**Product:** a self-build robot car on four mecanum wheels, with a camera on a moving head.

**Who and why**
- For schools and clubs that teach programming and robotics. We are a specialist maker and sell through school-supply dealers, who want few returns and simple spares.
- 3,000 kits a year.

**What it must do**
- Drive straight, sideways and on the spot; 0.5 m/s on a level floor.
- Climb a 10° wooden ramp at full mass.
- Look 80° to each side, 30° down and 80° up.
- Follow a black line 20 mm wide.
- Notice an obstacle 1 m ahead, clear plastic included.
- Run for 1 hour at 12 W average, from 7.4 V removable cells that are charged outside the car.

**Limits**
- 230 long × 190 wide × 190 mm high with leads plugged in and the head in any position.
- 1 kg with cells.
- Dry rooms, 10 to 30 °C.
- Can be picked up by its top.
- One switch within a finger's reach cuts all power. Cells put in backwards do no harm.

**Must fit**
- Raspberry Pi 4B: 85 × 56 mm, 2.7 mm holes on 58 × 49 mm, 40-pin header.
- Accessories at the front: M3 threads on the 8 mm toy-brick pitch.

**Building it**
- Two hours for a pair of pupils with hand tools. No soldering.

**Cost**
- Works cost €75 without computer and cells; shelf price about €240 complete.

**Our shop and suppliers**
- We have an assembly and packing room and an electronics bench. Around us are moulders and toolmakers, machine shops, circuit-board houses, printers, sheet-metal and wire shops, foundries, finishers and component distributors.

# The design

## What the ramp and the floor ask

I size for the full 1 kg. On the ramp, with 5% assumed for rolling loss, the car needs 9.81 × (0.174 + 0.05) = 2.2 N. On a 30.5 mm wheel radius that is 2.2 × 0.0305 / 4 = 0.017 N·m per wheel.

A mecanum wheel pushes along its rollers' 45° axes, so grip must reach 0.224 × 1.41 = 0.32 of the weight. That calls for a soft tread.

With no suspension, an uneven floor can leave two diagonal wheels carrying everything, 4.9 N each. This is the load case for wheels and shafts.

## Layout choices

| Choice | Taken | Rejected, and why |
|---|---|---|
| Rollers per wheel, at 24.8 mm pitch radius | 9 | 6: the barrel's ends shrink to 2 mm radius, less than the core's 2.3. 12: neighbouring barrels overlap by over 1 mm |
| Motor direction | Toward the middle of the car | Toward the ends: at the same 120 mm wheelbase the motors alone span 226 of the 230 mm |
| Cells | Under the deck, between the motors | Over the driver board: the cover rises about 20 mm, above the head's tilt axis |
| Chassis | One folded sheet channel | Flat plates: four added motor brackets. Moulded tub: a large tool, and no heat path for the computer |

The channel's width follows from its contents. The 25 mm motor screws enter from outside and end 43 mm apart; the cell holder is 41 mm wide. That leaves 1 mm each side in a channel 93 mm wide. Lengthwise, 14 mm remains between the motor straps for the leads.

## Four wheels, each with its own motor

The cost aim settles the drive: stock 1:48 plastic gearmotors, not metal ones with encoders. They give 0.02 N·m continuously and 0.08 stalled, against the 0.017 needed. At 200 rpm free the car reaches 0.64 m/s.

The nylon output shaft is the weak section. At the root of its flats, 21.5 mm from the wheel's middle plane, the wheel's load and the side thrust of 2.6 N at stall give a bending stress of (4.9 × 21.5 + 2.6 × 30.5) / 10.4 mm³ = 18 N/mm². Each turn reverses this stress, and the flats' root is a notch, so the shaft's life isn't shown. It must be worked out from nylon's fatigue strength, and a hard sideways knock must be tested; if either fails, the shaft has to be metal.

Seen along the axle, each tyre's axis spans ±19.6° of the wheel against a half pitch of 20°, so one roller takes over almost as the last leaves. The 2 mm steel pins see 4.9 × 25.85 / 4 / 0.785 = 40 N/mm². The pins lie in slots that open toward the wheel's middle plane, and closing the two flanges traps them. The inner flange grips the pins by 0.08 mm so that all nine stand still while the outer one goes on.

An acetal coupling joins the flatted shaft to a 6 mm hexagon in the wheel. One long screw holds both, so a wheel comes off with one screwdriver.

## A head that looks round

Two stock 9 g servos make the head. The pan servo hangs under the housing's roof and its horn carries the yoke. The tilt servo lies across the cradle, with its horn on one yoke arm and a nylon rivet as the pivot on the other.

- Tilt: the 8 g camera at 40 mm needs 0.0031 N·m; with cradle and posts about 0.006, against 0.05 rated.
- Pan: on a level floor the vertical axis lifts nothing, and the same servo only starts and stops the head.
- At 35° down the lens rim stays about 3.5 mm above the level of the housing's roof.

Only the pan servo's spline and its centre screw hold the head, so a blow to the camera goes into plastic gears. This is still open: knock tests must decide whether the pan servo needs metal ones.

## Seeing the line and the obstacle

Clear plastic can let infrared through but reflects sound, so the ranger is ultrasonic, with two 16 mm transducers. Four infrared probes look down from 7.9 mm over the floor. The inner two stand 14 mm apart, both inside a 20 mm line; the outer two, at ±30.8 mm, find bends and crossings. On entering a 10° ramp the probes still clear it by about 3 mm.

## Power, heat and leads

Two protected 18650 cells of 2.5 Ah hold 7.4 × 2.5 = 18.5 Wh. With all motors and servos stalled and the computer at its limit, the draw is (28.8 + 7 + 15) / 7.4 = 6.9 A before converter losses. The fuse is 8 A, and the holder and battery plug are rated at 10 A. A comparator lowers the motors' current limit when the battery sags, so that a start does not reset the computer.

The computer gives off about 6 W. A gap pad squeezed to 5 mm leads it into the deck, with a drop of 6 × 0.005 / (3 × 0.0008) = 12.5 K across the pad.

Motor, battery and line-sensor leads rise through grommets. The head's two leads are tied on the tilt servo and under the cover; only the loop between the ties flexes.

## Pieces and how they are made

| Piece | Count | Material | Process and what it asks |
|---|---|---|---|
| Chassis, sensor housing, ranger plate, yoke, cradle, cover | 1 each | Aluminium 5052-H32, 1.5 mm, black anodised | Laser-cut and bent; one 1.5 mm bend radius; holes close to bends drilled afterwards |
| Outer and inner flanges | 4 + 4, in two hands | ABS | Injection moulded; everything draws along the axle |
| Hub cap | 4 | ABS | Injection moulded, one peg on its flat back |
| Coupling | 4 | Acetal | Injection moulded, parted at its shoulder |
| Roller core | 36 | PA6 | Injection moulded, parted at its collar |
| Roller tyre | 36 | TPE | Moulded over the core |
| Driver, line and ranger boards | 1 each | FR4 | Etched and reflowed; parts with legs through the board soldered afterwards |

At 3,000 a year the sheet pieces need no forming tools of their own. The wheel pieces repeat enough to earn moulds. Only the flanges are handed; rollers, caps and couplings fit every wheel.

Bought: gearmotors, servos, camera, computer, cells and holder, pins, posts, connectors and screws.

## Building and servicing

Wheels come assembled, because 36 loose rollers would eat the two hours.

1. Fit grommets and posts to the chassis, and thread the cells' strap through the deck.
2. Put the pan servo and ranger into the housing.
3. Bolt in the motors, cell holder and line sensor; bring their plugs up, then screw down the housing.
4. Stack the computer and driver board.
5. Fit the wheels so that the top rollers form an X seen from above.
6. Centre the servos and build the head.
7. Plug in, fit the cover, then strap in the cells from below.

Four screws free the cover, but the tie under it must be cut to take it away. The cells change without opening it.

## Check against the brief

- **Size: met.** About 197 × 165 × 165 mm at worst: USB plug in and head forward for the length, lens upward for the height.
- **Mass: met.** Rated 0.88 kg, from a sum by parts, to be weighed.
- **0.5 m/s: met by calculation,** about 0.6 on the level. Sideways speed and turning on the spot are to be tested.
- **Ramp: to be tested.** It takes 0.017 of the rated 0.02 N·m if all four wheels share the load. With only two carrying, each needs 0.034, above the rating but under the 0.08 at stall, and a diagonal pair, its rollers parallel, also pushes the car aside. To cure that, one axle must rock so that all four wheels carry.
- **Head: met.** ±90°, 35° down, 95° up.
- **Line and obstacle: to be tested.**
- **One hour: met by calculation.** At 12 W, new and full cells give 18.5 / 12 = 1.5 h. The usual draw of 2 A is 14.8 W, though, and gives 18.5 / 14.8 = 1.25 h. Cells of 1.8 Ah would last only 0.9 h at that draw, so I take the larger ones, good for the same 10 A, for about 5 g more each and a higher price. A full run has to confirm it.
- **Switch and reversed cells: to be tested.** The switch stands at the driver board's rear, within a finger's reach through the open tail, and works a transistor that cuts everything; a second transistor stays off if the cells are reversed.
- **Lifting by the top: met.** 10 N midway between posts 68 mm apart, on the 14 mm strip that the cover has left at an end of its window, gives 170 / 5.25 = 32 N/mm², against a typical yield of 193 for 5052-H32.
- **Computer and accessory threads: met.** The computer's M2.5 posts stand on 58 × 49 mm, and a 2 × 20 socket takes its header. The nose has seven M3 nuts: a row of three and two upright pairs, 8 mm apart within each. The pairs stand half a pitch off the row's height. A cover post blocks the computer's USB-C socket, so power comes through the header.
- **Dry rooms, 10 to 30 °C: to be tested.** The heat sink may reach 70 °C; it sits between the boards.
- **Two-hour build: to be tested.** No soldering is left to the pupils.
- **Cost: not costed.** Stock motors and servos, one sheet thickness and shared wheel pieces serve it, but the prices of all pieces except computer and cells, of assembling the wheels and of the packing have yet to be added up against the €75.

Two more weak spots remain, and I accept neither. Without encoders the car drifts from a straight line, and without suspension a wheel can lift on a rough floor. The rocking axle against the second isn't in the model yet; whether flat floors alone would do is a question for the buyer, who hasn't answered it. Since the car must drive straight, the driver board carries a gyro to hold the heading, which adds a chip to its cost. It lies clear of the heat sink below, because warmth shifts its reading. It can't feel the car slide sideways without turning; the sideways drift that is left after trimming each motor's pulse width has to be tested.

design.py (build123d, millimetres) builds the pieces and their assembly, and ends with product, the parts list, where each made piece names the folder of its shop programs. Its other words: bodies: what moves as one, the first standing still; joins: how the copies of a body hold; joints: a tree, each at 0 in the pose drawn; rolls: how it runs on the floor; cables: drawn only; order: each copy with the way it comes from, and how far; show: about six seconds of the product at work; along: threaded on before the wire is fixed; yearly: how many are made in a year; spec: the ratings, loads, sizes and flows of such a product; drives: what moves each axis; tools: tool points with their payload. Part 1 of 3:

FILE: design.py
"""TurboPi camera car on four mecanum wheels. The nose points to -y, the car's left is +x."""
import functools
import math

from build123d import *


# ---- sheet: 5052, one thickness and one bend radius
T = 1.5
BEND_R = 1.5
KNEE = BEND_R + T  # outside radius of a bend
RELIEF = 1.5
CLEAR = {2: 2.2, 2.5: 2.8, 3: 3.4, 4: 4.5}  # clearance holes for metric screws

# ---- wheels
WHEEL_R = 30.5
AXLE_Y = 60
WHEEL_X = 67.5  # middle plane
ROLLERS, ROLLER_ANGLE = 9, 45
ROLLER_PITCH_R = 24.8
ROLLER_L, ROLLER_END_R = 25, 4.3
CORE_L, CORE_D, CORE_END_D, CORE_BORE = 25.4, 5, 4.6, 2.2
CORE_COLLAR_D, CORE_COLLAR_L = 6, 2
END_PLAY = 0.45
SEAT_GAP, SEAT_MOUTH = 0.7, 2  # between the tyre's end and the flange; from the roller's middle to where its seat begins
PIN_D, PIN_L, PIN_PLAY, PIN_GRIP, PIN_LEAD_IN = 2, 30, 0.15, 0.08, 0.6
LOBE_ROWS = [  # height over the middle plane, then (degrees from the roller's middle, radius) round one lobe
    (7, [(11, 19.3), (22, 21.6), (24, 25), (26.3, 27), (29.7, 26.3), (34, 22.7), (42, 19.7)]),
    (8.5, [(11, 20.2), (19, 23.2), (20.2, 27.2), (24, 28.9), (29.5, 27.8), (35.5, 24), (43, 20.9)]),
    (10.2, [(11, 21.5), (15.5, 24.6), (17, 28.2), (22, 29.6), (29, 28.5), (37, 25.2), (44, 22.2)]),
    (12, [(11, 22.6), (13.6, 25.2), (15.6, 28.2), (21, 29.7), (28.5, 28.7), (37.5, 25.7), (45, 23.2)]),
    (13.5, [(11, 22), (14.2, 24.4), (16.5, 27.2), (21.4, 28.8), (28.3, 27.9), (36.5, 25), (44, 22.5)]),
    (14.5, [(11, 20.8), (16, 22.8), (18.8, 25.4), (23, 26.9), (28, 26.3), (34.8, 23.8), (42.5, 21.2)]),
    (15, [(11, 19.8), (18.5, 20.8), (21.8, 22.6), (25, 23.8), (28.4, 23.5), (33.4, 21.9), (41.5, 20.1)]),
]
RIM_FOOT, RIM_WIDEST, RIM_FACE = LOBE_ROWS[0][0], LOBE_ROWS[3][0], LOBE_ROWS[-1][0]
LOBE_CORE = (21.9, 32, 4.8, 3, 12.8)  # pocket under each lobe: radius, degrees, length, width, top
DRUM_R, WALL = 16.6, 1.8
DISH_R, DISH_Z, CAP_R = 19, 13.6, 14.7
CAP_SEAT, RECESS_R, RECESS_Z = 9.3, 17.6, 7.5
BOSS_R, BOSS_D, DOWEL_D = 13, 5, 2
DOWEL_SPOTS = [(11, 0), (-9.5, 0)]  # unlike, so that the flanges close one way only
CAP_WEB, CAP_H, CAP_HUB_R, CAP_PEG_R, CAP_LEAD_IN, SPOKES = 1.5, 4.5, 4.2, 7.5, 0.4, 5
COUPLING_D, COUPLING_HEX, COUPLING_HEX_L, COUPLING_SOCKET = 8.5, 6, 6, 6.8  # hexagon and socket
HUB_BORE, MOULDED_PLAY = 2.5, 0.2  # play between two moulded pieces
MOULD_DRAFT, PIN_DRAFT, ROOT_R = 1, 0.7, 0.5

# ---- TT gearmotor, 1:48; its shaft is 5.4 with two flats 3.7 apart
GEARBOX_W, GEARBOX_T, GEARBOX_NOSE, GEARBOX_TAIL = 22.5, 18.8, 11.3, 26.3
SHAFT_D, SHAFT_FLATS, SHAFT_OUT = 5.4, 3.7, 9
MOTOR_HOLE_X, MOTOR_HOLE_PITCH, MOTOR_PEG_X, MOTOR_LUG_X, MOTOR_END = 20.5, 17.5, 11, 14.3, 53
MOTOR_TAB_X, MOTOR_TAB_Y = 48, 4.5

# ---- chassis
HALF_W, DECK_Z, SKIRT_Z = 46.5, 48, 13.5
NOSE_Y, TAIL_Y, NOSE_HALF_W, NOSE_SLOPE = -94, 87, 44.2, 13
BRICK, NOSE_HOLE_Z = 8, 24  # toy-brick pitch
H_SLOT_Y, H_SLOT_Z, H_SLOT_L, H_SLOT_W = 7, 29, 20, 2.5
SIDE_HOLE_Y, SIDE_HOLE_D = 29, 4.2
MOTOR_LEAD_X, MOTOR_LEAD_Y, MOTOR_GROMMET = 35.5, 3, (10, 7, 14)  # hole, bore, flange
FRONT_LEAD_Y, FRONT_GROMMET = -38, (18, 14, 23)
CLINCH_HOLE = 4.2  # for M2.5 and M3 self-clinching nuts
UNDER_Z = DECK_Z - T

# ---- sensor housing and ranger
HOUSE_HALF_W, HOUSE_FRONT, HOUSE_BACK, ROOF_Z = 28, -78, -8, 79
FOOT_W, FOOT_X, FOOT_END, FOOT_SLOT = 10, 35.5, 40, 4.4
FOOT_YS = (HOUSE_FRONT + FOOT_W / 2, HOUSE_BACK - FOOT_W / 2)
TAB_X, TAB_Y, TAB_W = 20, -70, 10
PLATE_Y, PLATE_HALF_W = -77.5, 25.8
EYE_X, EYE_Z, EYE_D, EYE_H = 13.3, 60.2, 16, 12
RANGER_HOLES = (43, 18)
RANGER_SIZE = (48.5, 23.4)
RANGER_SOCKET_UP = 8.5
BOARD_T, WASHER_T = 1.6, 0.5
EYE_MOUTH, MESH_PITCH, MESH_WIRE = 12.8, 1.2, 0.25

# ---- line sensor
LINE_Y, LINE_POST = -92, 30
LINE_W, LINE_BAR, LINE_STEM, LINE_L = 70, 12.5, 22.5, 39.5
LINE_HOLE_YS, LINE_HOLE_D = (15.5, 15.5 + BRICK), 4.3
PROBE_XS, PROBE_Y, PROBE_SIZE = (-30.8, -7, 7, 30.8), 6.2, (5.8, 10.2, 7)
PROBE_CLIPS, PROBE_CLIP_HOLE = [(-1.9, 0), (1.9, 0)], 2.5  # the TCRT5000's land pattern
PROBE_LEGS, PROBE_PEG, PROBE_LEG_HOLE = (2.54, 5.5), (2.45, -4.65), 1
LINE_SOCKET_Y = 33.2

# ---- standard 9 g micro servo, 23 x 12 x 23 without its collar; its spline is 4.8 with 21 teeth
SERVO_L, SERVO_W, SERVO_AXIS = 22.8, 12.2, 6.1
SERVO_EARS, SERVO_EAR_T, SERVO_PITCH = 32.3, 2.5, 27.8
SERVO_DOWN, SERVO_UP, SERVO_COLLAR, SPLINE_TOP, SPLINE_D = 15.9, 6.8, 10.8, 13.8, 4.8
SERVO_MID = SERVO_AXIS - SERVO_L / 2
EAR_XS = (SERVO_MID - SERVO_PITCH / 2, SERVO_MID + SERVO_PITCH / 2)
SERVO_LEAD_Z = 4 - SERVO_DOWN
HORN_Z, HORN_T, HORN_HUB_D = 13.5, 1.5, 7.2
HORN_SEAT = HORN_Z + HORN_T
PAN_HORN_SCREWS, TILT_HORN_SCREWS = (-13, 13), (9, 14.5)

# ---- head
PAN_Y, TILT_Z, TILT_DOWN = -44.5, 113, 26
PAN_RANGE, TILT_UP_MOST, TILT_DOWN_MOST = 90, 95, 35
YOKE_HALF_W, YOKE_D, YOKE_TOP, YOKE_CHAMFER = 22.5, 26, 123.5, 6.5
PAN_SERVO_Z = ROOF_Z - T - SERVO_EAR_T  # its ears lie under the roof
YOKE_Z = PAN_SERVO_Z + HORN_Z - T
TILT_SERVO_X = HORN_Z - YOKE_HALF_W
TILT_SPACER = 3  # between the tilt servo's ears and the cheek
CHEEK_RIGHT, CHEEK_LEFT = TILT_SERVO_X - SERVO_EAR_T - TILT_SPACER - T, 19  # outer faces
CRADLE_FRONT, CRADLE_BACK, CRADLE_LOW, CRADLE_HIGH, CHEEK_HIGH = -24.5, 12.5, -11, 21, 12
CAMERA_X, CAMERA_Z = (CHEEK_RIGHT + CHEEK_LEFT) / 2, 5
CAMERA_SIZE, CAMERA_PITCH, CAMERA_T, CAMERA_POST, CAMERA_WINDOW = 30, 25, 1.2, 10, 15
LENS_D, LENS_H = 14.5, 15
RIVET_D, RIVET_GRIP, RIVET_EYE = 3, 0.1, 3.3
CAMERA_PLUG, CAMERA_PLUG_SIZE = (3, -13.5), (8, 6, 3.4)  # at the lower edge of the board's back

# ---- the head's leads are tied down on the tilt servo and under the cover
CAMERA_LEAD_D, SERVO_WIRE_D, CORE_WIRE_D = 3.2, 1.1, 0.8
MOUNT_W, MOUNT_H, MOUNT_BRIDGE = 12.5, 3.2, 0.9
TIE_W, TIE_T, TIE_HEAD = 2.5, 1, (5, 4.7, 3.6)
HEAD_MOUNT, COVER_MOUNT = (-2, -1), (-1.8, 4)  # x, y
BUNDLE_W = CAMERA_LEAD_D + 3 * SERVO_WIRE_D

# ---- computer (Raspberry Pi 4B: holes on 49 x 58) and driver board
PI_W, PI_L, PI_T, PI_HOLES = 56, 85, 1.5, (49, 58)
PI_POST, HAT_POST, HAT_L = 5, 11, 65
PI_STUD, PI_POST_DEPTH = 6, 3.5
PI_Z = DECK_Z + PI_POST
HAT_Y, HAT_Z = HAT_L / 2, PI_Z + PI_T + HAT_POST
HEADER_X, HEADER_PITCH, HEADER_BASE = -PI_HOLES[0] / 2, 2.54, 2.5
USB_XS, USB_ZS, ETHERNET_X, PORT_Y = (19, 1), (4.3, 12.3), -17.8, 87.5
SOC_AT, RAM_AT = (-4.5, 29.3), (-4.5, 45)
PAD_Y, PAD_SIZE = 30.5, (40, 20, 6)  # under the processor, squeezed to the posts' height
# sockets on the driver board: x, y from its middle, and their turn
BATTERY_SOCKET = (-14, -26.5, 0)
SENSOR_SOCKETS = [(-1.5, -28, 0), (11.5, -28, 0)]
MOTOR_SOCKETS = [(23.5, -20, 90), (-17.5, -16, 90), (23.5, -12, 90), (-17.5, -8, 90)]
SERVO_HEADER_AT, SERVO_PORTS = (22, 2), 6
SWITCH_AT, KEY_SPOTS = (-14, 29), [(18, 29.3), (20, 20.5)]  # at the rear, for a finger from the open tail; the keys also lie under the cover's window
SWITCH_SIZE, SWITCH_LEVER, SWITCH_TRAVEL = (8.6, 4.4, 4.5), (2, 1.5, 4), 2
SWITCH_PINS, SWITCH_LEGS = (-2, 0, 2), (-4.1, 4.1)
GYRO_AT, GYRO_SIZE = (4, 18), (3, 2.5, 0.83)  # clear of the heat sink under the board
PH_PITCH, VH_PITCH = 2, 3.96  # JST PH and VH
PLUG_GRIP = 0.04  # by which plugs are tight

# ---- battery: two 18650 cells under the deck
HOLDER_L, HOLDER_W, HOLDER_H, HOLDER_FLOOR = 77, 41, 20, 2
CELL_D, CELL_L, CELL_PITCH, CELL_BAY = 18.5, 69, 20, 19  # 18650 with its protection board
HOLDER_Y, HOLDER_HOLES = 14, [(-30, 0), (30, 0)]
HOLDER_NOTCH, HOLDER_LIP = 7, 0.9
LEAF_W, LEAF_T, LEAF_FOLD, LEAF_TAIL, LEAF_RIVET = 10, 0.3, 1.5, 7, 2.5  # its contacts
STRAP_W, STRAP_T = 12, 1.5  # hook-and-loop, round the cells and through the deck

# ---- cover
POST_X, POST_YS, POST_L, POST_FLATS = 34, (18, 80), 50, 4.7
COVER_Z = DECK_Z + POST_L
COVER_HALF_W, COVER_FRONT, COVER_BACK, COVER_NOTCH = 40.3, -2.5, 89.5, 78
WING_FRONT, WING_BACK, WING_L, WING_BEND = 4, 77, 34.5, 75
TRUSS_Y, TRUSS_TOP, TRUSS_SIDE, TRUSS_PITCH, TRUSS_BAR = 13, 14, 13, 22, 5
GRID_X, GRID_Y, GRID_PITCH, GRID_D = -26.5, 7, (16.5, 21), 2.7
COVER_WINDOW = (22, 39, 16, 50)  # middle, then size

UP = (Align.CENTER, Align.CENTER, Align.MIN)
DOWN = (Align.CENTER, Align.CENTER, Align.MAX)
SIDES = (1, -1)
PI_HOLE_SPOTS = [(s * PI_HOLES[0] / 2, HAT_Y + e * PI_HOLES[1] / 2) for e in (-1, 1) for s in SIDES]
NOSE_SPOTS = [*[(k * BRICK, NOSE_HOLE_Z) for k in (-1, 0, 1)], *[(s * 4 * BRICK, NOSE_HOLE_Z + e * BRICK / 2) for s in SIDES for e in SIDES]]
POST_SPOTS = [(s * POST_X, y) for y in POST_YS for s in SIDES]
FOOT_SPOTS = [(s * FOOT_X, y) for y in FOOT_YS for s in SIDES]
LINE_POST_SPOTS = [(s * BRICK, LINE_Y + LINE_HOLE_YS[1]) for s in SIDES]
HOLDER_SPOTS = [(y, HOLDER_Y + x) for x, y in HOLDER_HOLES]
MOTOR_LEAD_SPOTS = [(s * MOTOR_LEAD_X, MOTOR_LEAD_Y) for s in SIDES]
RANGER_SPOTS = [(s * RANGER_HOLES[0] / 2, e * RANGER_HOLES[1] / 2) for e in SIDES for s in SIDES]
CAMERA_SPOTS = [(s * CAMERA_PITCH / 2, e * CAMERA_PITCH / 2) for e in SIDES for s in SIDES]


# ================================================================ sketch helpers
def outline(corners):
    """A face through corners (x, y) or (x, y, radius)."""
    clockwise = sum(a[0] * b[1] - a[1] * b[0] for a, b in zip(corners, [*corners[1:], corners[0]])) < 0
    face = Face(Wire.make_polygon([c[:2] for c in corners[::-1 if clockwise else 1]]))
    for x, y, radius in (c for c in corners if len(c) > 2):
        face = face.fillet_2d(radius, [face.vertices().sort_by_distance((x, y, 0))[0]])
    return face


def both_sides(half):
    """The corners of an outline that is symmetric about x = 0, from those of its +x half."""
    return [*half, *[(-c[0], *c[1:]) for c in reversed(half)]]


def bend(centre, axis, start, degrees, length):
    """A bend of the sheet. Its axis runs from centre along axis; it begins in the direction start and turns right-handed."""
    plane = Plane(centre, x_dir=start, z_dir=axis)
    section = Face(Wire.make_polygon([(BEND_R, 0, 0), (KNEE, 0, 0), (KNEE, 0, length), (BEND_R, 0, length)]))
    return plane * Solid.revolve(section, degrees, Axis.Z)


def turned(profile):
    """A face in the XZ plane through (radius, z) corners, to revolve about z."""
    return Plane.XZ * outline(profile)


def side_plane(x):
    """Looking at the car's side: the sketch's x is y, its y is z."""
    return Plane.YZ.offset(x)


def front_plane(y):
    """Looking at the car's front: the sketch's x is x, its y is z; it extrudes toward -y."""
    return Plane.XZ.offset(-y)


# ================================================================ sheet metal
def make_chassis():
    flat_x, top = HALF_W - KNEE, DECK_Z - KNEE
    setback = KNEE * math.tan(math.radians(22.5))
    crest_y, knee_z = NOSE_Y + NOSE_SLOPE, DECK_Z - NOSE_SLOPE
    deck_front, neck = crest_y + setback, flat_x - 1
    side_front = deck_front + 2
    slope_l = NOSE_SLOPE * math.sqrt(2) - setback
    slope = Plane((0, crest_y, DECK_Z), x_dir=(1, 0, 0), z_dir=(0, -1, 1))
    with BuildPart() as chassis:
        with BuildSketch(Plane.XY.offset(UNDER_Z)):
            add(outline(both_sides([(neck, deck_front), (neck, side_front, 0.8), (flat_x, side_front), (flat_x, TAIL_Y)])))
            for spots, size in ((POST_SPOTS, CLEAR[3]), (PI_HOLE_SPOTS, CLEAR[2.5]), (LINE_POST_SPOTS, CLEAR[4]), (FOOT_SPOTS + HOLDER_SPOTS, CLINCH_HOLE),
                                (MOTOR_LEAD_SPOTS, MOTOR_GROMMET[0]), ([(0, FRONT_LEAD_Y)], FRONT_GROMMET[0])):
                with Locations(*spots):
                    Circle(size / 2, mode=Mode.SUBTRACT)
            with Locations(*[(s * (HOLDER_W + STRAP_T) / 2, HOLDER_Y) for s in SIDES]):
                SlotOverall(STRAP_W + 2, STRAP_T + 1, rotation=90, mode=Mode.SUBTRACT)  # the cells' strap
        extrude(amount=T)
        add(bend((-neck, deck_front, top), (1, 0, 0), (0, 0, 1), 45, 2 * neck))
        with BuildSketch(slope):
            add(outline(both_sides([(neck, -setback), (neck, -setback - 1.5), (NOSE_HALF_W, -setback - 3.5), (NOSE_HALF_W, -slope_l)])))
        extrude(amount=-T)
        add(bend((-NOSE_HALF_W, NOSE_Y + KNEE, knee_z - setback), (1, 0, 0), (0, -1, 1), 45, 2 * NOSE_HALF_W))
        with BuildSketch(front_plane(NOSE_Y + T)):
            add(outline(both_sides([(NOSE_HALF_W, knee_z - setback), (NOSE_HALF_W, SKIRT_Z, 2)])))
            with Locations(*NOSE_SPOTS):
                Circle(CLINCH_HOLE / 2, mode=Mode.SUBTRACT)
        extrude(amount=T)
        with BuildSketch(side_plane(HALF_W - T)):
            add(outline([(NOSE_Y, SKIRT_Z, 2), (NOSE_Y, knee_z, 3), (crest_y - KNEE, top, 2), (TAIL_Y, top), (TAIL_Y, SKIRT_Z, 4)]))
            for end in SIDES:
                with Locations((end * AXLE_Y, WHEEL_R)):
                    Circle(4.7, mode=Mode.SUBTRACT)  # takes the TT gearbox's collar
                    with Locations((-end * MOTOR_PEG_X, 0)):
                        Circle(2.25, mode=Mode.SUBTRACT)  # takes its peg
                    with Locations(*[(-end * MOTOR_HOLE_X, s * MOTOR_HOLE_PITCH / 2) for s in SIDES]):
                        Circle(CLEAR[3] / 2, mode=Mode.SUBTRACT)
                with Locations((end * SIDE_HOLE_Y, WHEEL_R)):
                    Circle(SIDE_HOLE_D / 2, mode=Mode.SUBTRACT)
                with Locations((end * H_SLOT_Y, H_SLOT_Z)):
                    SlotOverall(H_SLOT_L, H_SLOT_W, rotation=90, mode=Mode.SUBTRACT)
            with Locations((0, H_SLOT_Z)):
                Rectangle(2 * H_SLOT_Y, H_SLOT_W, mode=Mode.SUBTRACT)
        skirt = extrude(amount=T)
        shoulder = bend((flat_x, side_front, top), (0, 1, 0), (0, 0, 1), 90, TAIL_Y - side_front)
        add(shoulder)
        mirror([*skirt.solids(), shoulder], Plane.YZ)
    return chassis.part


def servo_window(screw):
    """The cut-out for a servo and its two ear holes, about the output's axis; the longer end lies at -x."""
    with BuildSketch() as window:
        with Locations((SERVO_MID, 0)):
            RectangleRounded(SERVO_L + 0.4, SERVO_W + 0.4, 0.5)
        with Locations(*[(x, 0) for x in EAR_XS]):
            Circle(screw / 2)
    return window.sketch


def make_sensor_housing():
    flat_x, top, ankle = HOUSE_HALF_W - KNEE, ROOF_Z - KNEE, DECK_Z + KNEE
    toe_x, hem = HOUSE_HALF_W + BEND_R, DECK_Z + 0.5
    near, far = HOUSE_FRONT + FOOT_W, HOUSE_BACK - FOOT_W
    with BuildPart() as housing:
        with BuildSketch(side_plane(HOUSE_HALF_W - T)):
            add(outline([(HOUSE_FRONT, top), (HOUSE_FRONT, ankle), (near, ankle), (near, ankle + 1, 0.7), (near + RELIEF, ankle + 1, 0.7), (near + RELIEF, hem),
                         (far - RELIEF, hem), (far - RELIEF, ankle + 1, 0.7), (far, ankle + 1, 0.7), (far, ankle), (HOUSE_BACK, ankle), (HOUSE_BACK, top)]))
        extrude(amount=T)
        add(bend((flat_x, HOUSE_FRONT, top), (0, 1, 0), (0, 0, 1), 90, HOUSE_BACK - HOUSE_FRONT))
        for y in FOOT_YS:
            add(bend((toe_x, y - FOOT_W / 2, ankle), (0, 1, 0), (0, 0, -1), 90, FOOT_W))
            with BuildSketch(Plane.XY.offset(DECK_Z)):
                add(outline([(toe_x, y - FOOT_W / 2), (FOOT_END, y - FOOT_W / 2, 3), (FOOT_END, y + FOOT_W / 2, 3), (toe_x, y + FOOT_W / 2)]))
                with Locations((FOOT_X, y)):
                    SlotOverall(FOOT_SLOT, CLEAR[3], mode=Mode.SUBTRACT)  # takes up the scatter of four bends
            extrude(amount=T)
        mirror(about=Plane.YZ)
        with BuildSketch(Plane.XY.offset(ROOF_Z - T)):
            add(outline(both_sides([(flat_x, HOUSE_FRONT), (flat_x, HOUSE_BACK)])))
            with Locations(*[(s * TAB_X, TAB_Y) for s in SIDES]):
                Circle(CLEAR[2.5] / 2, mode=Mode.SUBTRACT)
            with Locations((0, PAN_Y)):
                add(servo_window(CLEAR[2]), rotation=-90, mode=Mode.SUBTRACT)
        extrude(amount=T)
    return housing.part


def make_ranger_plate():
    under = ROOF_Z - T
    top, inner, outer = under - KNEE, TAB_X - TAB_W / 2, TAB_X + TAB_W / 2
    with BuildPart() as plate:
        with BuildSketch(front_plane(PLATE_Y + T)):
            add(outline(both_sides([(inner - RELIEF, under - 0.4), (inner - RELIEF, top - 1, 0.7), (inner, top - 1, 0.7), (inner, top), (PLATE_HALF_W, top), (PLATE_HALF_W, DECK_Z + 0.7, 1.5)])))
            with Locations((0, EYE_Z)):
                with Locations(*[(s * EYE_X, 0) for s in SIDES]):
                    Circle(EYE_D / 2 + 0.3, mode=Mode.SUBTRACT)
                with Locations(*RANGER_SPOTS):
                    Circle(CLEAR[2] / 2, mode=Mode.SUBTRACT)
                with Locations((0, RANGER_SOCKET_UP)):
                    SlotOverall(10, 3.2, mode=Mode.SUBTRACT)  # clears the socket's solder joints
        extrude(amount=T)
        for s in SIDES:
            add(bend((s * TAB_X - TAB_W / 2, PLATE_Y + KNEE, top), (1, 0, 0), (0, 0, 1), 90, TAB_W))
            with BuildSketch(Plane.XY.offset(under - T)):  # tabs under the roof
                add(outline([(s * inner, PLATE_Y + KNEE), (s * outer, PLATE_Y + KNEE), (s * outer, TAB_Y + TAB_W / 2, 2), (s * inner, TAB_Y + TAB_W / 2, 2)]))
                with Locations((s * TAB_X, TAB_Y)):
                    Circle(CLINCH_HOLE / 2, mode=Mode.SUBTRACT)
            extrude(amount=T)
    return plate.part


def make_yoke():
    """About the pan axis, with its underside on z = 0."""
    flat_x, half, top, pivot = YOKE_HALF_W - KNEE, YOKE_D / 2, YOKE_TOP - YOKE_Z, TILT_Z - YOKE_Z
    arm = both_sides([(half, KNEE), (half, top - YOKE_CHAMFER, 2), (half - YOKE_CHAMFER, top, 2)])
    with BuildPart() as yoke:
        with BuildSketch():
            Rectangle(2 * flat_x, YOKE_D)
            Circle(HORN_HUB_D / 2 + 0.15, mode=Mode.SUBTRACT)
            with Locations(*[(x, 0) for x in PAN_HORN_SCREWS]):
                Circle(1, mode=Mode.SUBTRACT)  # tapped M2
        extrude(amount=T)
        add(bend((flat_x, -half, KNEE), (0, 1, 0), (1, 0, 0), 90, YOKE_D))
        add(bend((-flat_x, -half, KNEE), (0, 1, 0), (0, 0, -1), 90, YOKE_D))
        with BuildSketch(side_plane(YOKE_HALF_W - T)):
            add(outline(arm))
            with Locations((0, pivot)):
                Circle(RIVET_D / 2, mode=Mode.SUBTRACT)
        extrude(amount=T)
        with BuildSketch(side_plane(-YOKE_HALF_W)):
            add(outline(arm))
            with Locations((0, pivot)):
                Circle(HORN_HUB_D / 2 + 0.15, mode=Mode.SUBTRACT)
                with Locations(*[(0, -r) for r in TILT_HORN_SCREWS]):
                    Circle(1, mode=Mode.SUBTRACT)  # tapped M2
        extrude(amount=T)
    return yoke.part


def make_cradle():
    """About the tilt axis, looking level."""
    root, right, left, height = CRADLE_FRONT + KNEE, CHEEK_RIGHT + KNEE, CHEEK_LEFT - KNEE, CRADLE_HIGH - CRADLE_LOW
    cheek = [(root, CRADLE_LOW), (root, CRADLE_HIGH), (root + 5.5, CHEEK_HIGH, 1.5), (CRADLE_BACK - 5.5, CHEEK_HIGH, 3),
             (CRADLE_BACK, CHEEK_HIGH - 5.5, 3), (CRADLE_BACK, CRADLE_LOW + 5.5, 3), (CRADLE_BACK - 5.5, CRADLE_LOW, 3)]
    with BuildPart() as cradle:
        with BuildSketch(front_plane(CRADLE_FRONT + T)):
            add(outline([(right, CRADLE_LOW), (left, CRADLE_LOW), (left, CRADLE_HIGH), (right, CRADLE_HIGH)]))
            with Locations((CAMERA_X, CAMERA_Z)):
                Circle(CAMERA_WINDOW / 2, mode=Mode.SUBTRACT)  # the camera's lead
                with Locations(*CAMERA_SPOTS):
                    Circle(CLEAR[2] / 2, mode=Mode.SUBTRACT)
        extrude(amount=T)
        add(bend((left, root, CRADLE_LOW), (0, 0, 1), (0, -1, 0), 90, height))
        add(bend((right, root, CRADLE_LOW), (0, 0, 1), (-1, 0, 0), 90, height))
        with BuildSketch(side_plane(CHEEK_LEFT - T)):
            add(outline(cheek))
            Circle(RIVET_EYE / 2, mode=Mode.SUBTRACT)
        extrude(amount=T)
        with BuildSketch(side_plane(CHEEK_RIGHT)):
            add(outline(cheek))
            add(servo_window(CLEAR[2]), mode=Mode.SUBTRACT)
        extrude(amount=T)
    return cradle.part


def make_cover():
    """With its underside on z = 0."""
    droop = math.radians(WING_BEND)
    setback = KNEE * math.tan(droop / 2)
    flat_x = COVER_HALF_W - setback
    wing = Plane((COVER_HALF_W, 0, T), x_dir=(0, 1, 0), z_dir=(math.sin(droop), 0, math.cos(droop)))
    low = -TRUSS_TOP - TRUSS_SIDE
    with BuildPart() as cover:
        with BuildSketch(wing):
            add(outline([(WING_FRONT, -setback), (WING_FRONT, -6, 2), (WING_FRONT - 5.5, -11, 3), (WING_FRONT - 5.5, -WING_L, 4),
                         (WING_BACK - 13, -WING_L, 4), (WING_BACK, 13 - WING_L, 4), (WING_BACK, -setback)]))
            for k in range(3):
                y = TRUSS_Y + k * TRUSS_PITCH
                add(outline([(y, -TRUSS_TOP, 0.5), (y + TRUSS_SIDE + 0.5, -TRUSS_TOP, 0.5), (y, low - 0.5, 0.5)]), mode=Mode.SUBTRACT)
                if k < 2:
                    y += TRUSS_SIDE + TRUSS_BAR
                    add(outline([(y, low - 0.5, 0.5), (y - TRUSS_SIDE - 0.5, low - 0.5, 0.5), (y, -TRUSS_TOP, 0.5)]), mode=Mode.SUBTRACT)
        extrude(amount=-T)
        add(bend((flat_x, WING_FRONT, T - KNEE), (0, 1, 0), (0, 0, 1), WING_BEND, WING_BACK - WING_FRONT))
        mirror(about=Plane.YZ)
        with BuildSketch():
            add(outline(both_sides([(flat_x - 4.5, COVER_FRONT, 3), (flat_x, WING_FRONT - 1.5), (flat_x, COVER_BACK, 3), (22.5, COVER_BACK, 3), (17, COVER_NOTCH, 2)])))
            with Locations(*POST_SPOTS):
                Circle(CLEAR[3] / 2, mode=Mode.SUBTRACT)
            with Locations(COVER_WINDOW[:2]):
                RectangleRounded(*COVER_WINDOW[2:], 2, mode=Mode.SUBTRACT)
            with Locations(*[(GRID_X + i * GRID_PITCH[0], GRID_Y + j * GRID_PITCH[1]) for i in range(4) for j in range(4) if i < 3 or j in (0, 3)]):
                Circle(GRID_D / 2, mode=Mode.SUBTRACT)
            with Locations(*[(-17, GRID_Y + (j + 0.5) * GRID_PITCH[1]) for j in range(3)]):
                SlotOverall(20, 3.5, mode=Mode.SUBTRACT)
        extrude(amount=T)
    return cover.part


# ================================================================ wheel; z is its axle, z = 0 its middle plane
def lobed(z, lobe):
    """The rim's outline at one height."""
    points = [Vector(r, 0, z).rotate(Axis.Z, a + k * 360 / ROLLERS) for k in range(ROLLERS) for a, r in lobe]
    return Face(Wire([Edge.make_spline(points, periodic=True, parameters=list(range(len(points) + 1)))]))


def roller_place(k, hand=1):
    return Rot(0, 0, k * 360 / ROLLERS) * Pos(ROLLER_PITCH_R, 0, 0) * Rot(-hand * ROLLER_ANGLE, 0, 0)


def pin_socket(play):
    """The slot in a lobe that takes a pin's end; with a negative play its walls grip the pin. It is open along the axle, so the mould draws straight
    and the two flanges trap the pin, and its mouth widens on all three sides."""
    half, room, lean = (PIN_D + play) / 2, max(play, 0), math.radians(ROLLER_ANGLE)
    spot = lambda along, across: (along * math.sin(lean) - across * math.cos(lean), along * math.cos(lean) + across * math.sin(lean))
    tip, back = PIN_L / 2 + room, (PIN_D + room) / 2
    mouth, roof, heel = spot(CORE_L / 2 - 1, back), spot(tip, back), spot(tip, -back)
    foot = RIM_FOOT - 1
    profile = outline([mouth, roof, heel, (heel[0] + 2 * PIN_LEAD_IN, foot), (mouth[0], foot)])
    throat, flare = -PIN_D / 4, -PIN_D / 4 - 2 * PIN_LEAD_IN
    width = outline(both_sides([(half + PIN_LEAD_IN, -PIN_L / 2), (half + PIN_LEAD_IN, flare), (half, throat), (half, PIN_D)]))
    walls = Solid.extrude(width, (0, 0, PIN_L)).moved(roller_place(0) * Rot(0, 0, 180))
    return Solid.extrude(side_plane(ROLLER_PITCH_R - PIN_D) * profile, (2 * PIN_D, 0, 0)) & walls


def lobe_pocket():
    radius, degrees, length, width, top = LOBE_CORE
    with BuildPart() as pocket:
        with BuildSketch(Plane.XY.offset(RIM_FOOT - 1)):
            with PolarLocations(radius, 1, start_angle=degrees):
                SlotOverall(length, width)
        extrude(amount=top - RIM_FOOT + 1, taper=3)
    return pocket.part


def roller_seats():
    """Room for the rollers' ends, open toward the middle plane. Each widens from its end face as the barrel does."""
    def section(r, z):
        return Pos(0, 0, z) * Wire([Edge.make_three_point_arc((r, 0), (0, -r), (-r, 0)), *Wire.make_polygon([(-r, 0), (-r - 0.15, r), (r + 0.15, r), (r, 0)], close=False).edges()])

    end, r = (CORE_L + END_PLAY) / 2, ROLLER_END_R + SEAT_GAP
    swell = 2 * (WHEEL_R - ROLLER_PITCH_R - ROLLER_END_R) / (ROLLER_L / 2)
    seat = Solid.make_loft([section(r + swell * (end - SEAT_MOUTH), SEAT_MOUTH), section(r, end)], ruled=True)
    return [seat.moved(roller_place(k)) for k in range(ROLLERS)]


@functools.cache
def rim(pin_play):
    """The nine-lobed ring of a right-hand wheel's flanges."""
    with BuildPart() as ring:
        loft([lobed(z, lobe) for z, lobe in LOBE_ROWS])
        add(roller_seats(), mode=Mode.SUBTRACT)
        with PolarLocations(0, ROLLERS):
            add([pin_socket(pin_play), lobe_pocket()], mode=Mode.SUBTRACT)
    return ring.part


def post(radius, height):
    """A drafted boss that stands on z = 0 and blends into the web at its root."""
    root = radius + height * math.tan(math.radians(MOULD_DRAFT))
    foot = root + ROOT_R + 0.1
    return Solid.revolve(turned([(0, 0), (radius, 0), (root, height, ROOT_R), (foot, height), (foot, height + 0.3), (0, height + 0.3)]), 360, Axis.Z)


def cored(radius, height):
    """The hole that a core pin leaves; it widens toward z = 0."""
    return Solid.make_cone(radius + height * math.tan(math.radians(PIN_DRAFT)), radius, height)


@functools.cache
def make_outer_flange_right():
    bore = CAP_R + 0.15
    with BuildPart() as flange:
        add(rim(PIN_PLAY))
        revolve(turned([(0, CAP_SEAT), (bore, CAP_SEAT, ROOT_R), (bore + 0.1, DISH_Z, 0.5), (DISH_R, RIM_FACE + 0.05), (DISH_R, RIM_FACE + 1), (0, RIM_FACE + 1)]), Axis.Z, mode=Mode.SUBTRACT)
        revolve(turned([(DRUM_R + 0.1, RIM_FOOT - 1), (DRUM_R + 1.7, RIM_FOOT - 1), (DRUM_R + 1.5, RIM_WIDEST - 0.4, ROOT_R), (DRUM_R + 0.3, RIM_WIDEST - 0.4, ROOT_R)]), Axis.Z, mode=Mode.SUBTRACT)  # coring
        revolve(turned([(DRUM_R - WALL + 0.2, 0), (DRUM_R - 0.1, 0), (DRUM_R + 0.05, RIM_FOOT), (DRUM_R + 0.05, RIM_FOOT + 0.3),
                        (DRUM_R - WALL - 1, RIM_FOOT + 0.3), (DRUM_R - WALL - 1, RIM_FOOT), (DRUM_R - WALL, RIM_FOOT, ROOT_R + 0.2)]), Axis.Z)
        add(post(3, RIM_FOOT))
        with PolarLocations(BOSS_R, 4, start_angle=45):
            add(post(BOSS_D / 2, RIM_FOOT))
            add(cored(0.8, RIM_FOOT), mode=Mode.SUBTRACT)  # pilots for the screws
        with Locations(*DOWEL_SPOTS):
            add(post(DOWEL_D / 2 + 0.5, RIM_FOOT))
            Cone(DOWEL_D / 2 - 0.2, DOWEL_D / 2, 2, align=DOWN)  # dowels that clock the inner flange
        add(cored(HUB_BORE / 2, CAP_SEAT), mode=Mode.SUBTRACT)
        with Locations((CAP_PEG_R, 0, RIM_FOOT)):
            Cylinder((DOWEL_D + MOULDED_PLAY) / 2, CAP_SEAT - RIM_FOOT, align=UP, mode=Mode.SUBTRACT)  # takes the hub cap's peg
    return flange.part


@functools.cache
def make_inner_flange_right():
    floor = RECESS_Z - WALL
    with BuildPart() as flange:
        add(rim(-PIN_GRIP))  # holds the nine pins at their angle while the outer flange goes on
        revolve(turned([(0, floor), (DRUM_R - WALL, floor, ROOT_R + 0.2), (DRUM_R - WALL + 0.2, 0), (DRUM_R - 0.1, 0), (DRUM_R + 0.05, floor, ROOT_R),
                        (RECESS_R + 0.4, floor), (RECESS_R + 1.3, RIM_FOOT), (0, RIM_FOOT)]), Axis.Z)
        revolve(turned([(0, RECESS_Z), (RECESS_R - 0.3, RECESS_Z, 0.8), (RECESS_R, RIM_FACE - 0.6), (RECESS_R + 0.9, RIM_FACE + 0.3), (0, RIM_FACE + 0.3)]), Axis.Z, mode=Mode.SUBTRACT)
        add(post(5.2, floor))
        with PolarLocations(BOSS_R, 4, start_angle=45):
            add(post(BOSS_D / 2, floor))
            add(cored(1.2, RECESS_Z), mode=Mode.SUBTRACT)
        with Locations(*DOWEL_SPOTS):
            add(post(DOWEL_D, floor))
            add(cored(DOWEL_D / 2 + 0.03, floor), mode=Mode.SUBTRACT)
        with BuildSketch(Plane.XY.offset(RECESS_Z - COUPLING_HEX_L)):
            RegularPolygon((COUPLING_HEX + MOULDED_PLAY) / 2, 6, major_radius=False)
        extrude(amount=COUPLING_HEX_L, taper=-MOULD_DRAFT, mode=Mode.SUBTRACT)
        Cylinder(HUB_BORE / 2, RECESS_Z, align=UP, mode=Mode.SUBTRACT)
    return flange.part


def make_outer_flange_left():
    with BuildPart() as flange:
        add(make_outer_flange_right())
        mirror(about=Plane.XZ, mode=Mode.REPLACE)
    return flange.part


def make_inner_flange_left():
    with BuildPart() as flange:
        add(make_inner_flange_right())
        mirror(about=Plane.XZ, mode=Mode.REPLACE)
    return flange.part


def make_hub_cap():
    fork = [(CAP_HUB_R - 0.8, 1.3), (8, 1.3), (13.2, 4.9), (13.7, 3.7), (8.8, 0.3)]
    with BuildPart() as cap:
        revolve(turned([(HUB_BORE / 2, 0), (CAP_R - CAP_LEAD_IN, 0), (CAP_R, CAP_LEAD_IN), (CAP_R - 0.1, CAP_H, 0.4), (CAP_R - 1.3, CAP_H, 0.4), (CAP_R - 1.5, CAP_WEB, ROOT_R), (CAP_HUB_R + 0.1, CAP_WEB, ROOT_R),
                        (CAP_HUB_R, CAP_H, 0.4), (2.6, CAP_H, 0.4), (2.5, CAP_WEB, 0.3), (HUB_BORE / 2, CAP_WEB)]), Axis.Z)
        with BuildSketch(Plane.XY.offset(CAP_WEB)):
            with PolarLocations(0, SPOKES):
                add(outline([*fork, *[(x, -y) for x, y in reversed(fork)]]))
        extrude(amount=CAP_H - CAP_WEB - 0.4, taper=MOULD_DRAFT)
        with BuildSketch():
            with PolarLocations(0, SPOKES, start_angle=180 / SPOKES):
                add(outline([(5.6, -1.4, 0.6), (10.8, -3.6, 0.8), (10.8, 3.6, 0.8), (5.6, 1.4, 0.6)]))
        extrude(amount=CAP_WEB, mode=Mode.SUBTRACT)
        with Locations((CAP_PEG_R, 0, 0)):
            Cone(DOWEL_D / 2 - 0.2, DOWEL_D / 2, WALL, align=DOWN)
    return cap.part


COUPLING_Z = HALF_W - T + SHAFT_OUT - COUPLING_SOCKET - WHEEL_X  # its end toward the motor, from the wheel's middle plane
COUPLING_L = -RECESS_Z - COUPLING_Z


def make_coupling():
    with BuildPart() as coupling:
        Cone(COUPLING_D / 2 - 0.2, COUPLING_D / 2, COUPLING_L, align=UP)
        with BuildSketch(Plane.XY.offset(COUPLING_L + COUPLING_HEX_L)):
            RegularPolygon(COUPLING_HEX / 2, 6, major_radius=False)
        extrude(amount=COUPLING_HEX_L, dir=(0, 0, -1), taper=-MOULD_DRAFT)
        chamfer(coupling.edges().group_by(Axis.Z)[-1], 0.4)
        with BuildSketch():  # the TT gearmotor's shaft, with 0.12 of play at the socket's floor
            Circle(SHAFT_D / 2 + 0.13)
            Rectangle(SHAFT_FLATS + 0.26, 2 * SHAFT_D, mode=Mode.INTERSECT)
        extrude(amount=COUPLING_SOCKET, taper=0.6, mode=Mode.SUBTRACT)
        chamfer(coupling.faces().sort_by(Axis.Z)[0].inner_wires()[0].edges(), 0.3)
        revolve(turned([(0, 0), (HUB_BORE / 2 + 0.15, 0), (HUB_BORE / 2, COUPLING_L), (HUB_BORE / 2 + 0.1, COUPLING_L + COUPLING_HEX_L), (0, COUPLING_L + COUPLING_HEX_L)]), Axis.Z, mode=Mode.SUBTRACT)
    return coupling.part


def core_outside():
    """The roller core's outer contour as (radius, z), from one end to the other."""
    half = [(CORE_END_D / 2, CORE_L / 2), (CORE_D / 2, CORE_COLLAR_L / 2 + 0.5), (CORE_COLLAR_D / 2 - 0.05, CORE_COLLAR_L / 2)]
    return [*half, (CORE_COLLAR_D / 2, 0), *[(r, -z) for r, z in reversed(half)]]


def make_roller_core():
    mouth = [(CORE_BORE / 2 + 0.42, -CORE_L / 2), (CORE_BORE / 2 + 0.12, 0.3 - CORE_L / 2)]  # lead-in, then draft to the middle
    with BuildPart() as core:
        revolve(turned([*core_outside(), *mouth, (CORE_BORE / 2, 0), *[(r, -z) for r, z in reversed(mouth)]]), Axis.Z)
    return core.part


def make_roller_tyre():
    end = ROLLER_L / 2
    with BuildPart() as tyre:
        with BuildSketch(Plane.XZ) as section:
            with BuildLine():
                ThreePointArc((ROLLER_END_R, -end), (WHEEL_R - ROLLER_PITCH_R, 0), (ROLLER_END_R, end))
                Polyline((ROLLER_END_R, end), (0, end), (0, -end), (ROLLER_END_R, -end))
            make_face()
            fillet(section.vertices().group_by(Axis.X)[-1], 0.5)
        revolve(axis=Axis.Z)
        revolve(turned([*core_outside(), (0, -CORE_L / 2), (0, CORE_L / 2)]), Axis.Z, mode=Mode.SUBTRACT)
    return tyre.part


# ================================================================ circuit boards, bare; their parts face +z
def make_driver_board():
    with BuildPart() as board:
        with BuildSketch():
            RectangleRounded(PI_W, HAT_L, 3)
            with GridLocations(*PI_HOLES, 2, 2):
                Circle(1.35, mode=Mode.SUBTRACT)
            with Locations(BATTERY_SOCKET[:2]):
                with GridLocations(VH_PITCH, 1, 2, 1):
                    Circle(0.85, mode=Mode.SUBTRACT)  # the JST VH socket's pins
            with Locations(SWITCH_AT):
                for xs, hole in ((SWITCH_PINS, 0.8), (SWITCH_LEGS, 1.5)):
                    with Locations(*[(x, 0) for x in xs]):
                        Circle(hole / 2, mode=Mode.SUBTRACT)
        extrude(amount=BOARD_T)
    return board.part


def make_line_board():
    with BuildPart() as board:
        with BuildSketch():
            add(outline(both_sides([(LINE_W / 2, 0, 2.5), (LINE_W / 2, LINE_BAR, 2.5), (LINE_STEM / 2, LINE_BAR, 2), (LINE_STEM / 2, LINE_L, 2.5)])))
            with Locations(*[(s * BRICK, y) for s in SIDES for y in LINE_HOLE_YS]):
                Circle(LINE_HOLE_D / 2, mode=Mode.SUBTRACT)
            with Locations(*[(x, PROBE_Y) for x in PROBE_XS]):
                with Locations(*PROBE_CLIPS):
                    Circle(PROBE_CLIP_HOLE / 2, mode=Mode.SUBTRACT)
                with GridLocations(*PROBE_LEGS, 2, 2):
                    Circle(PROBE_LEG_HOLE / 2, mode=Mode.SUBTRACT)
                with Locations(PROBE_PEG):
                    Circle(PROBE_LEG_HOLE / 2, mode=Mode.SUBTRACT)
        extrude(amount=BOARD_T)
    return board.part


def make_ranger_board():
    with BuildPart() as board:
        with BuildSketch():
            RectangleRounded(*RANGER_SIZE, 2)
            with Locations(*RANGER_SPOTS):
                Circle(CLEAR[2] / 2, mode=Mode.SUBTRACT)
            with Locations((0, RANGER_SOCKET_UP)):
                with GridLocations(PH_PITCH, 1, 4, 1):
                    Circle(0.375, mode=Mode.SUBTRACT)  # the JST PH socket's pins
        extrude(amount=BOARD_T)
    return board.part


# ================================================================ bought: fasteners
PAN_HEADS = {2: (4, 1.6), 2.5: (5, 2.1), 3: (5.6, 2.4), 4: (8, 3.1), 2.2: (4.2, 1.8)}  # across, high
NUTS = {2: (4, 1.6), 3: (5.5, 2.4)}  # across flats, high
LOCK_COLLARS = {3: (5.2, 1.6)}  # across, high
SQUARE_NUT = (4, 1.2)


@functools.cache
def make_screw(d, length, head=None, pointed=False):
    across, high = head or PAN_HEADS[d]
    tip = (0.2, 0.8 * d) if pointed else (0.38 * d, 0.12 * d)
    with BuildPart() as screw:
        with BuildSketch(Plane.XZ):
            with BuildLine():
                Polyline((0.29 * across, high), (0, high), (0, -length), (tip[0], -length), (d / 2, tip[1] - length), (d / 2, 0), (across / 2, 0), (across / 2, 0.45 * high))
                RadiusArc((across / 2, 0.45 * high), (0.29 * across, high), -0.36 * across)
            make_face()
        revolve(axis=Axis.Z)
        with BuildSketch(Plane.XY.offset(high)):
            Rectangle(0.52 * across, 0.13 * across)
            Rectangle(0.13 * across, 0.52 * across)
        extrude(amount=-0.6 * high, mode=Mode.SUBTRACT)
    return screw.part


def make_countersunk_screw():
    with BuildPart() as screw:
        revolve(turned([(0, 0), (3.36, 0), (1.5, -1.86), (1.5, -5.7), (1.2, -6), (0, -6)]), Axis.Z)
        with BuildSketch():
            RegularPolygon(1, 6, major_radius=False)
        extrude(amount=-1.3, mode=Mode.SUBTRACT)
    return screw.part


@functools.cache
def make_hexagon(d, flats, length, depth=None):
    """A nut or post. depth: of the thread from its foot, and from its top, if it doesn't run through."""
    with BuildPart() as post_:
        Cylinder(0.59 * flats, length, align=UP)
        chamfer(post_.edges().filter_by(GeomType.CIRCLE), 0.08 * flats)
        with BuildSketch():
            RegularPolygon(flats / 2, 6, major_radius=False)
        extrude(amount=length, mode=Mode.INTERSECT)
        Cylinder(d / 2, depth or length, align=UP, mode=Mode.SUBTRACT)
        if depth:
            with Locations((0, 0, length)):
                Cylinder(d / 2, depth, align=DOWN, mode=Mode.SUBTRACT)
    return post_.part


def make_computer_post():
    """Tapped at its foot; the computer lies on its stud."""
    with BuildPart() as post_:
        add(make_hexagon(2.5, 5, PI_POST))
        with Locations((0, 0, PI_POST_DEPTH)):
            Cylinder(1.25, PI_POST + PI_STUD - PI_POST_DEPTH, align=UP)
        chamfer(post_.edges().group_by(Axis.Z)[-1], 0.3)
    return post_.part


def make_nut(d):
    return make_hexagon(d, *NUTS[d])


@functools.cache
def make_lock_nut(d):
    (across, high), foot = LOCK_COLLARS[d], NUTS[d][1]
    with BuildPart() as nut:
        add(make_nut(d))
        revolve(turned([(d / 2, foot), (across / 2, foot), (across / 2, foot + high - 0.35), (across / 2 - 0.35, foot + high), (d / 2, foot + high)]), Axis.Z)
    return nut.part


def make_square_nut():
    with BuildPart() as nut:
        Box(SQUARE_NUT[0], *SQUARE_NUT, align=UP)
        Cylinder(1, SQUARE_NUT[1], align=UP, mode=Mode.SUBTRACT)
    return nut.part


@functools.cache
def make_clinch_nut(d):
    with BuildPart() as nut:
        revolve(turned([(d / 2, -0.9), (CLINCH_HOLE / 2, -0.9), (CLINCH_HOLE / 2, 0), (3.15, 0), (3.15, 1.5), (d / 2, 1.5)]), Axis.Z)
    return nut.part


def make_tie_mount():
    """Its adhesive back is z = 0; the tie passes under its bridge along x, and the leads lie on it along y."""
    with BuildPart() as mount:
        with BuildSketch():
            RectangleRounded(MOUNT_W, MOUNT_W, 1)
        extrude(amount=MOUNT_H - MOUNT_BRIDGE - TIE_T - 0.1)
        Box(BUNDLE_W - 1, TIE_W + 3.5, MOUNT_H, align=UP)
        with Locations((0, 0, MOUNT_H - MOUNT_BRIDGE)):
            Box(MOUNT_W, TIE_W + 0.5, TIE_T + 0.1, align=DOWN, mode=Mode.SUBTRACT)
    return mount.part


def make_tie():
    """Closed round the mount's bridge and the head's leads, with its tail cut off."""
    low, high = MOUNT_H - MOUNT_BRIDGE, MOUNT_H + CAMERA_LEAD_D
    with BuildPart() as tie:
        with BuildSketch(front_plane(0)):
            for grow, mode in ((TIE_T, Mode.ADD), (0, Mode.SUBTRACT)):
                add(outline([(-BUNDLE_W / 2 - grow, low - grow, 0.5 + grow), (BUNDLE_W / 2 + grow, low - grow, 0.5 + grow), (BUNDLE_W / 2 + grow, MOUNT_H + SERVO_WIRE_D + grow, 0.5 + grow),
                             (-1 + grow / 2, high + grow, 1 + grow), (-BUNDLE_W / 2 - grow, high + grow, 1 + grow)]), mode=mode)
        extrude(amount=TIE_W / 2, both=True)
        with Locations((-(BUNDLE_W + TIE_HEAD[2]) / 2, 0, low)):
            Box(*TIE_HEAD[::-1], align=UP)
    return tie.part


def make_grommet(hole, bore, flange):
    with BuildPart() as grommet:
        revolve(turned([(bore / 2, 2, 0.4), (flange / 2, 2, 0.8), (flange / 2, 0, 0.8), (hole / 2, 0), (hole / 2, -T), (flange / 2, -T, 0.8), (flange / 2, -T - 2, 0.8), (bore / 2, -T - 2, 0.4)]), Axis.Z)
    return grommet.part


def make_sleeve(outer, bore, length):
    with BuildPart() as sleeve:
        Cylinder(outer / 2, length, align=UP)
        Cylinder(bore / 2, length, align=UP, mode=Mode.SUBTRACT)
    return sleeve.part


def make_roller_pin():
    with BuildPart() as pin:
        Cylinder(PIN_D / 2, PIN_L, align=UP)
        chamfer(pin.edges().filter_by(GeomType.CIRCLE), 0.2)
    return pin.part


def make_pivot_rivet():
    """As set: its pin has spread the split end behind the cradle's cheek."""
    grip, shank = YOKE_HALF_W - CHEEK_LEFT + T + 0.3, (RIVET_D + RIVET_GRIP) / 2
    with BuildPart() as rivet:
        with BuildSketch(Plane.XZ):
            with BuildLine():
                Polyline((0, 1.8), (0, -grip - 2), (1.5, -grip - 2), (2.1, -grip - 1.2), (shank, -grip), (shank, 0), (3.3, 0), (3.3, 0.4))
                RadiusArc((3.3, 0.4), (0, 1.8), -4.6)
            make_face()
        revolve(axis=Axis.Z)
        with Locations((0, 0, -grip)):
            Box(0.6, 2 * RIVET_D, 2, align=DOWN, mode=Mode.SUBTRACT)
    return rivet.part

# ================================================================ bought: gearmotor; its shaft is z, its motor lies at -x
def make_gearbox():
    mid = GEARBOX_T / 2
    with BuildPart() as box:
        extrude(outline([(GEARBOX_NOSE, -GEARBOX_W / 2, 5), (GEARBOX_NOSE, GEARBOX_W / 2, 5), (-GEARBOX_TAIL, GEARBOX_W / 2, 1.5), (-GEARBOX_TAIL, -GEARBOX_W / 2, 1.5)]), GEARBOX_T)
        chamfer(box.faces().filter_by(Axis.Z).edges(), 0.5)
        with Locations((MOTOR_LUG_X - 2, 0, mid)):
            Box(4, 5.4, 3)
        with Locations((MOTOR_LUG_X, 0, mid)):
            Cylinder(2.7, 3)
            Cylinder(1.5, 3, mode=Mode.SUBTRACT)
        with Locations((0, 0, GEARBOX_T)):
            Cylinder(4.5, 0.8, align=UP)  # collar, the shaft's plain bearing
            with Locations((-MOTOR_PEG_X, 0)):
                Cylinder(2, 1.5, align=UP)  # peg
        with Locations(*[(-16, s * (GEARBOX_W / 2 - 0.1), mid) for s in SIDES]):
            Box(2, 1.8, 3)  # hooks for the strap
        with Locations(*[(-MOTOR_HOLE_X, s * MOTOR_HOLE_PITCH / 2) for s in SIDES]):
            Cylinder(1.55, GEARBOX_T, align=UP, mode=Mode.SUBTRACT)
        with Locations((0, 0, 1)):
            Cylinder(SHAFT_D / 2 + 0.05, GEARBOX_T, align=UP, mode=Mode.SUBTRACT)
    return box.part


def make_motor_can():
    with BuildPart() as motor:
        with BuildSketch(side_plane(-GEARBOX_TAIL)):
            with Locations((0, GEARBOX_T / 2)):
                Circle(10.1)
                Rectangle(21, 15.1, mode=Mode.INTERSECT)
        extrude(amount=GEARBOX_TAIL + 3 - MOTOR_END)
        with BuildSketch(side_plane(3 - MOTOR_END)):
            with Locations((0, GEARBOX_T / 2)):
                Circle(5)  # rear bearing
        extrude(amount=-2)
        with Locations(*[(-MOTOR_TAB_X, s * MOTOR_TAB_Y, 1) for s in SIDES]):
            Box(0.4, 2.2, 2)  # solder tabs, inboard
    return motor.part


def make_motor_strap():
    with BuildPart() as strap:
        with BuildSketch(Plane.XY.offset(GEARBOX_T / 2 - 2.7)):
            add(outline([(-14, -GEARBOX_W / 2 - 0.9), (-14, GEARBOX_W / 2 + 0.9), (-MOTOR_END, GEARBOX_W / 2 + 0.9, 3), (-MOTOR_END, -GEARBOX_W / 2 - 0.9, 3)]))
            add(outline([(-14, -GEARBOX_W / 2 - 0.1), (-14, GEARBOX_W / 2 + 0.1), (1 - MOTOR_END, GEARBOX_W / 2 + 0.1, 2), (1 - MOTOR_END, -GEARBOX_W / 2 - 0.1, 2)]), mode=Mode.SUBTRACT)
        extrude(amount=5.4)
        with Locations((-16, 0, GEARBOX_T / 2)):
            Box(2.2, GEARBOX_W + 4, 3.2, mode=Mode.SUBTRACT)
    return strap.part


def make_motor_shaft():
    with BuildPart() as shaft:
        with Locations((0, 0, 1)):
            Cylinder(SHAFT_D / 2, GEARBOX_T + SHAFT_OUT - 1, align=UP)
        with Locations((0, 0, GEARBOX_T + SHAFT_OUT)):
            with GridLocations(SHAFT_FLATS + 2, 1, 2, 1):
                Box(2, SHAFT_D, SHAFT_OUT - 1, align=DOWN, mode=Mode.SUBTRACT)  # flats
            Cylinder(0.85, 7, align=DOWN, mode=Mode.SUBTRACT)  # for the hub screw
    return shaft.part


# ================================================================ bought: servo; its output is z, the ears' underside z = 0
def make_servo_case():
    with BuildPart() as case:
        with BuildSketch(Plane.XY.offset(-SERVO_DOWN)):
            with Locations((SERVO_MID, 0)):
                RectangleRounded(SERVO_L, SERVO_W, 0.8)
        extrude(amount=SERVO_DOWN + SERVO_UP)
        for z in (-2, 2.5 - SERVO_DOWN):  # seams between lid, middle and floor
            with BuildSketch(Plane.XY.offset(z)):
                with Locations((SERVO_MID, 0)):
                    Rectangle(SERVO_L + 1, SERVO_W + 1)
                    RectangleRounded(SERVO_L - 0.5, SERVO_W - 0.5, 0.6, mode=Mode.SUBTRACT)
            extrude(amount=0.25, mode=Mode.SUBTRACT)
        with BuildSketch():
            with Locations((SERVO_MID, 0)):
                RectangleRounded(SERVO_EARS, SERVO_W, 1)
            with Locations(*[(x, 0) for x in EAR_XS]):
                Circle(1.05, mode=Mode.SUBTRACT)
        extrude(amount=SERVO_EAR_T)
        with BuildSketch(Plane.XY.offset(SERVO_UP)):
            Circle(5.8)
            with Locations((-6.6, 0)):
                Circle(2.8)
        extrude(amount=SERVO_COLLAR - SERVO_UP)
        with Locations((0, 0, SERVO_COLLAR)):
            Hole(SPLINE_D / 2 + 0.05, 5)
        with Locations((SERVO_AXIS, 0, SERVO_LEAD_Z)):
            Box(2, 4, 1.7, mode=Mode.SUBTRACT)  # where the lead comes out
    return case.part


def spline(grow=0.0):
    return outline([tuple(Vector(SPLINE_D / 2 + grow - 0.25 * (k % 2), 0).rotate(Axis.Z, k * 180 / 21))[:2] for k in range(42)])


def make_servo_output():
    with BuildPart() as output:
        with Locations((0, 0, SERVO_COLLAR)):
            Cylinder(SPLINE_D / 2, 5, align=DOWN)
        extrude(Pos(0, 0, SERVO_COLLAR) * spline(), SPLINE_TOP - SERVO_COLLAR)
        with Locations((0, 0, SPLINE_TOP)):
            Hole(1, 5)
    return output.part


def make_horn(reach, screws):
    """Arms along x, to each of the reaches."""
    with BuildPart() as horn:
        with Locations((0, 0, SERVO_COLLAR + 0.5)):
            Cylinder(HORN_HUB_D / 2, HORN_Z + HORN_T - SERVO_COLLAR - 0.5, align=UP)
        with BuildSketch(Plane.XY.offset(HORN_Z)):
            for x in reach:
                tip = x - math.copysign(2.2, x)
                add(outline([(0, -3.2), (tip, -2.2), (tip, 2.2), (0, 3.2)]))
                with Locations((tip, 0)):
                    Circle(2.2)
            with Locations(*[(x, 0) for x in screws]):
                Circle(1.05, mode=Mode.SUBTRACT)
        extrude(amount=HORN_T)
        extrude(Pos(0, 0, SERVO_COLLAR) * spline(0.02), SPLINE_TOP - SERVO_COLLAR, mode=Mode.SUBTRACT)
        with Locations((0, 0, HORN_SEAT)):
            Hole(1.1)
    return horn.part


# ================================================================ bought: camera; it looks along z, the board's back is z = 0
def make_camera_board():
    with BuildPart() as board:
        with BuildSketch():
            RectangleRounded(CAMERA_SIZE, CAMERA_SIZE, 1)
            with Locations(*CAMERA_SPOTS):
                Circle(1.1, mode=Mode.SUBTRACT)
        extrude(amount=CAMERA_T)
        with Locations((0, 5, 0)):
            Box(7, 7, 1, align=DOWN)  # bridge chip
        with Locations((8.5, 9.5, CAMERA_T), (9.5, 5.5, CAMERA_T), (4, 10, CAMERA_T)):
            Box(2.6, 1.5, 0.9, align=UP)
        with Locations(*[(x, y, CAMERA_T) for x, y in ((2.5, 8), (4.5, 8), (6.5, 7.8), (9, 7.5), (6.2, 11.3), (-9, 4), (8.5, -5.5))]):
            Box(1, 0.5, 0.4, align=UP)
    return board.part


def make_camera_pads():
    spots = [(s * CAMERA_PITCH / 2, y + e) for s in SIDES for y in (-6, 0, 6) for e in (-1, 1)] + [(x, 13) for x in (-6, -4, -1, 1, 6, 8)] + [(x, -11.5) for x in (-6, -4, -2, 0)]
    with BuildPart() as pads:
        with Locations(*[(x, y, CAMERA_T) for x, y in spots]):
            Cylinder(0.7, 0.2, align=UP)
    return pads.part


def make_camera_lens():
    """Holder and M12 x 0.5 lens."""
    r = LENS_D / 2
    with BuildPart() as lens:
        with BuildSketch(Plane.XY.offset(CAMERA_T)):
            RectangleRounded(13.5, 13.5, 1)
            SlotOverall(21, 4)
        extrude(amount=3.5)
        revolve(Pos(0, 0, CAMERA_T) * turned([(0, 3.5), (6.6, 3.5), (6.6, 8.5), (6, 8.5), (6, 10), (r, 10), (r, 11.8), (r - 0.4, 12), (r - 0.4, 12.5), (r, 12.7),
                                               (r, LENS_H - 0.8), (r - 0.8, LENS_H), (5.2, LENS_H), (4, LENS_H - 1.2), (0, LENS_H - 1.2)]), Axis.Z)
    return lens.part


def make_camera_glass():
    seat = CAMERA_T + LENS_H - 1.2
    with BuildPart() as glass:
        with BuildSketch(Plane.XZ):
            with BuildLine():
                Polyline((0, seat + 1), (0, seat), (3.8, seat))
                RadiusArc((3.8, seat), (0, seat + 1), -7.7)
            make_face()
        revolve(axis=Axis.Z)
    return glass.part


def make_camera_plug():
    with BuildPart() as plug:
        with Locations(CAMERA_PLUG):
            Box(*CAMERA_PLUG_SIZE, align=DOWN)
    return plug.part


# ================================================================ bought: computer; its underside is z = 0, its front edge y = 0
def header_spots():
    return [(HEADER_X + s * HEADER_PITCH / 2, HAT_Y + (k - 9.5) * HEADER_PITCH) for s in SIDES for k in range(20)]
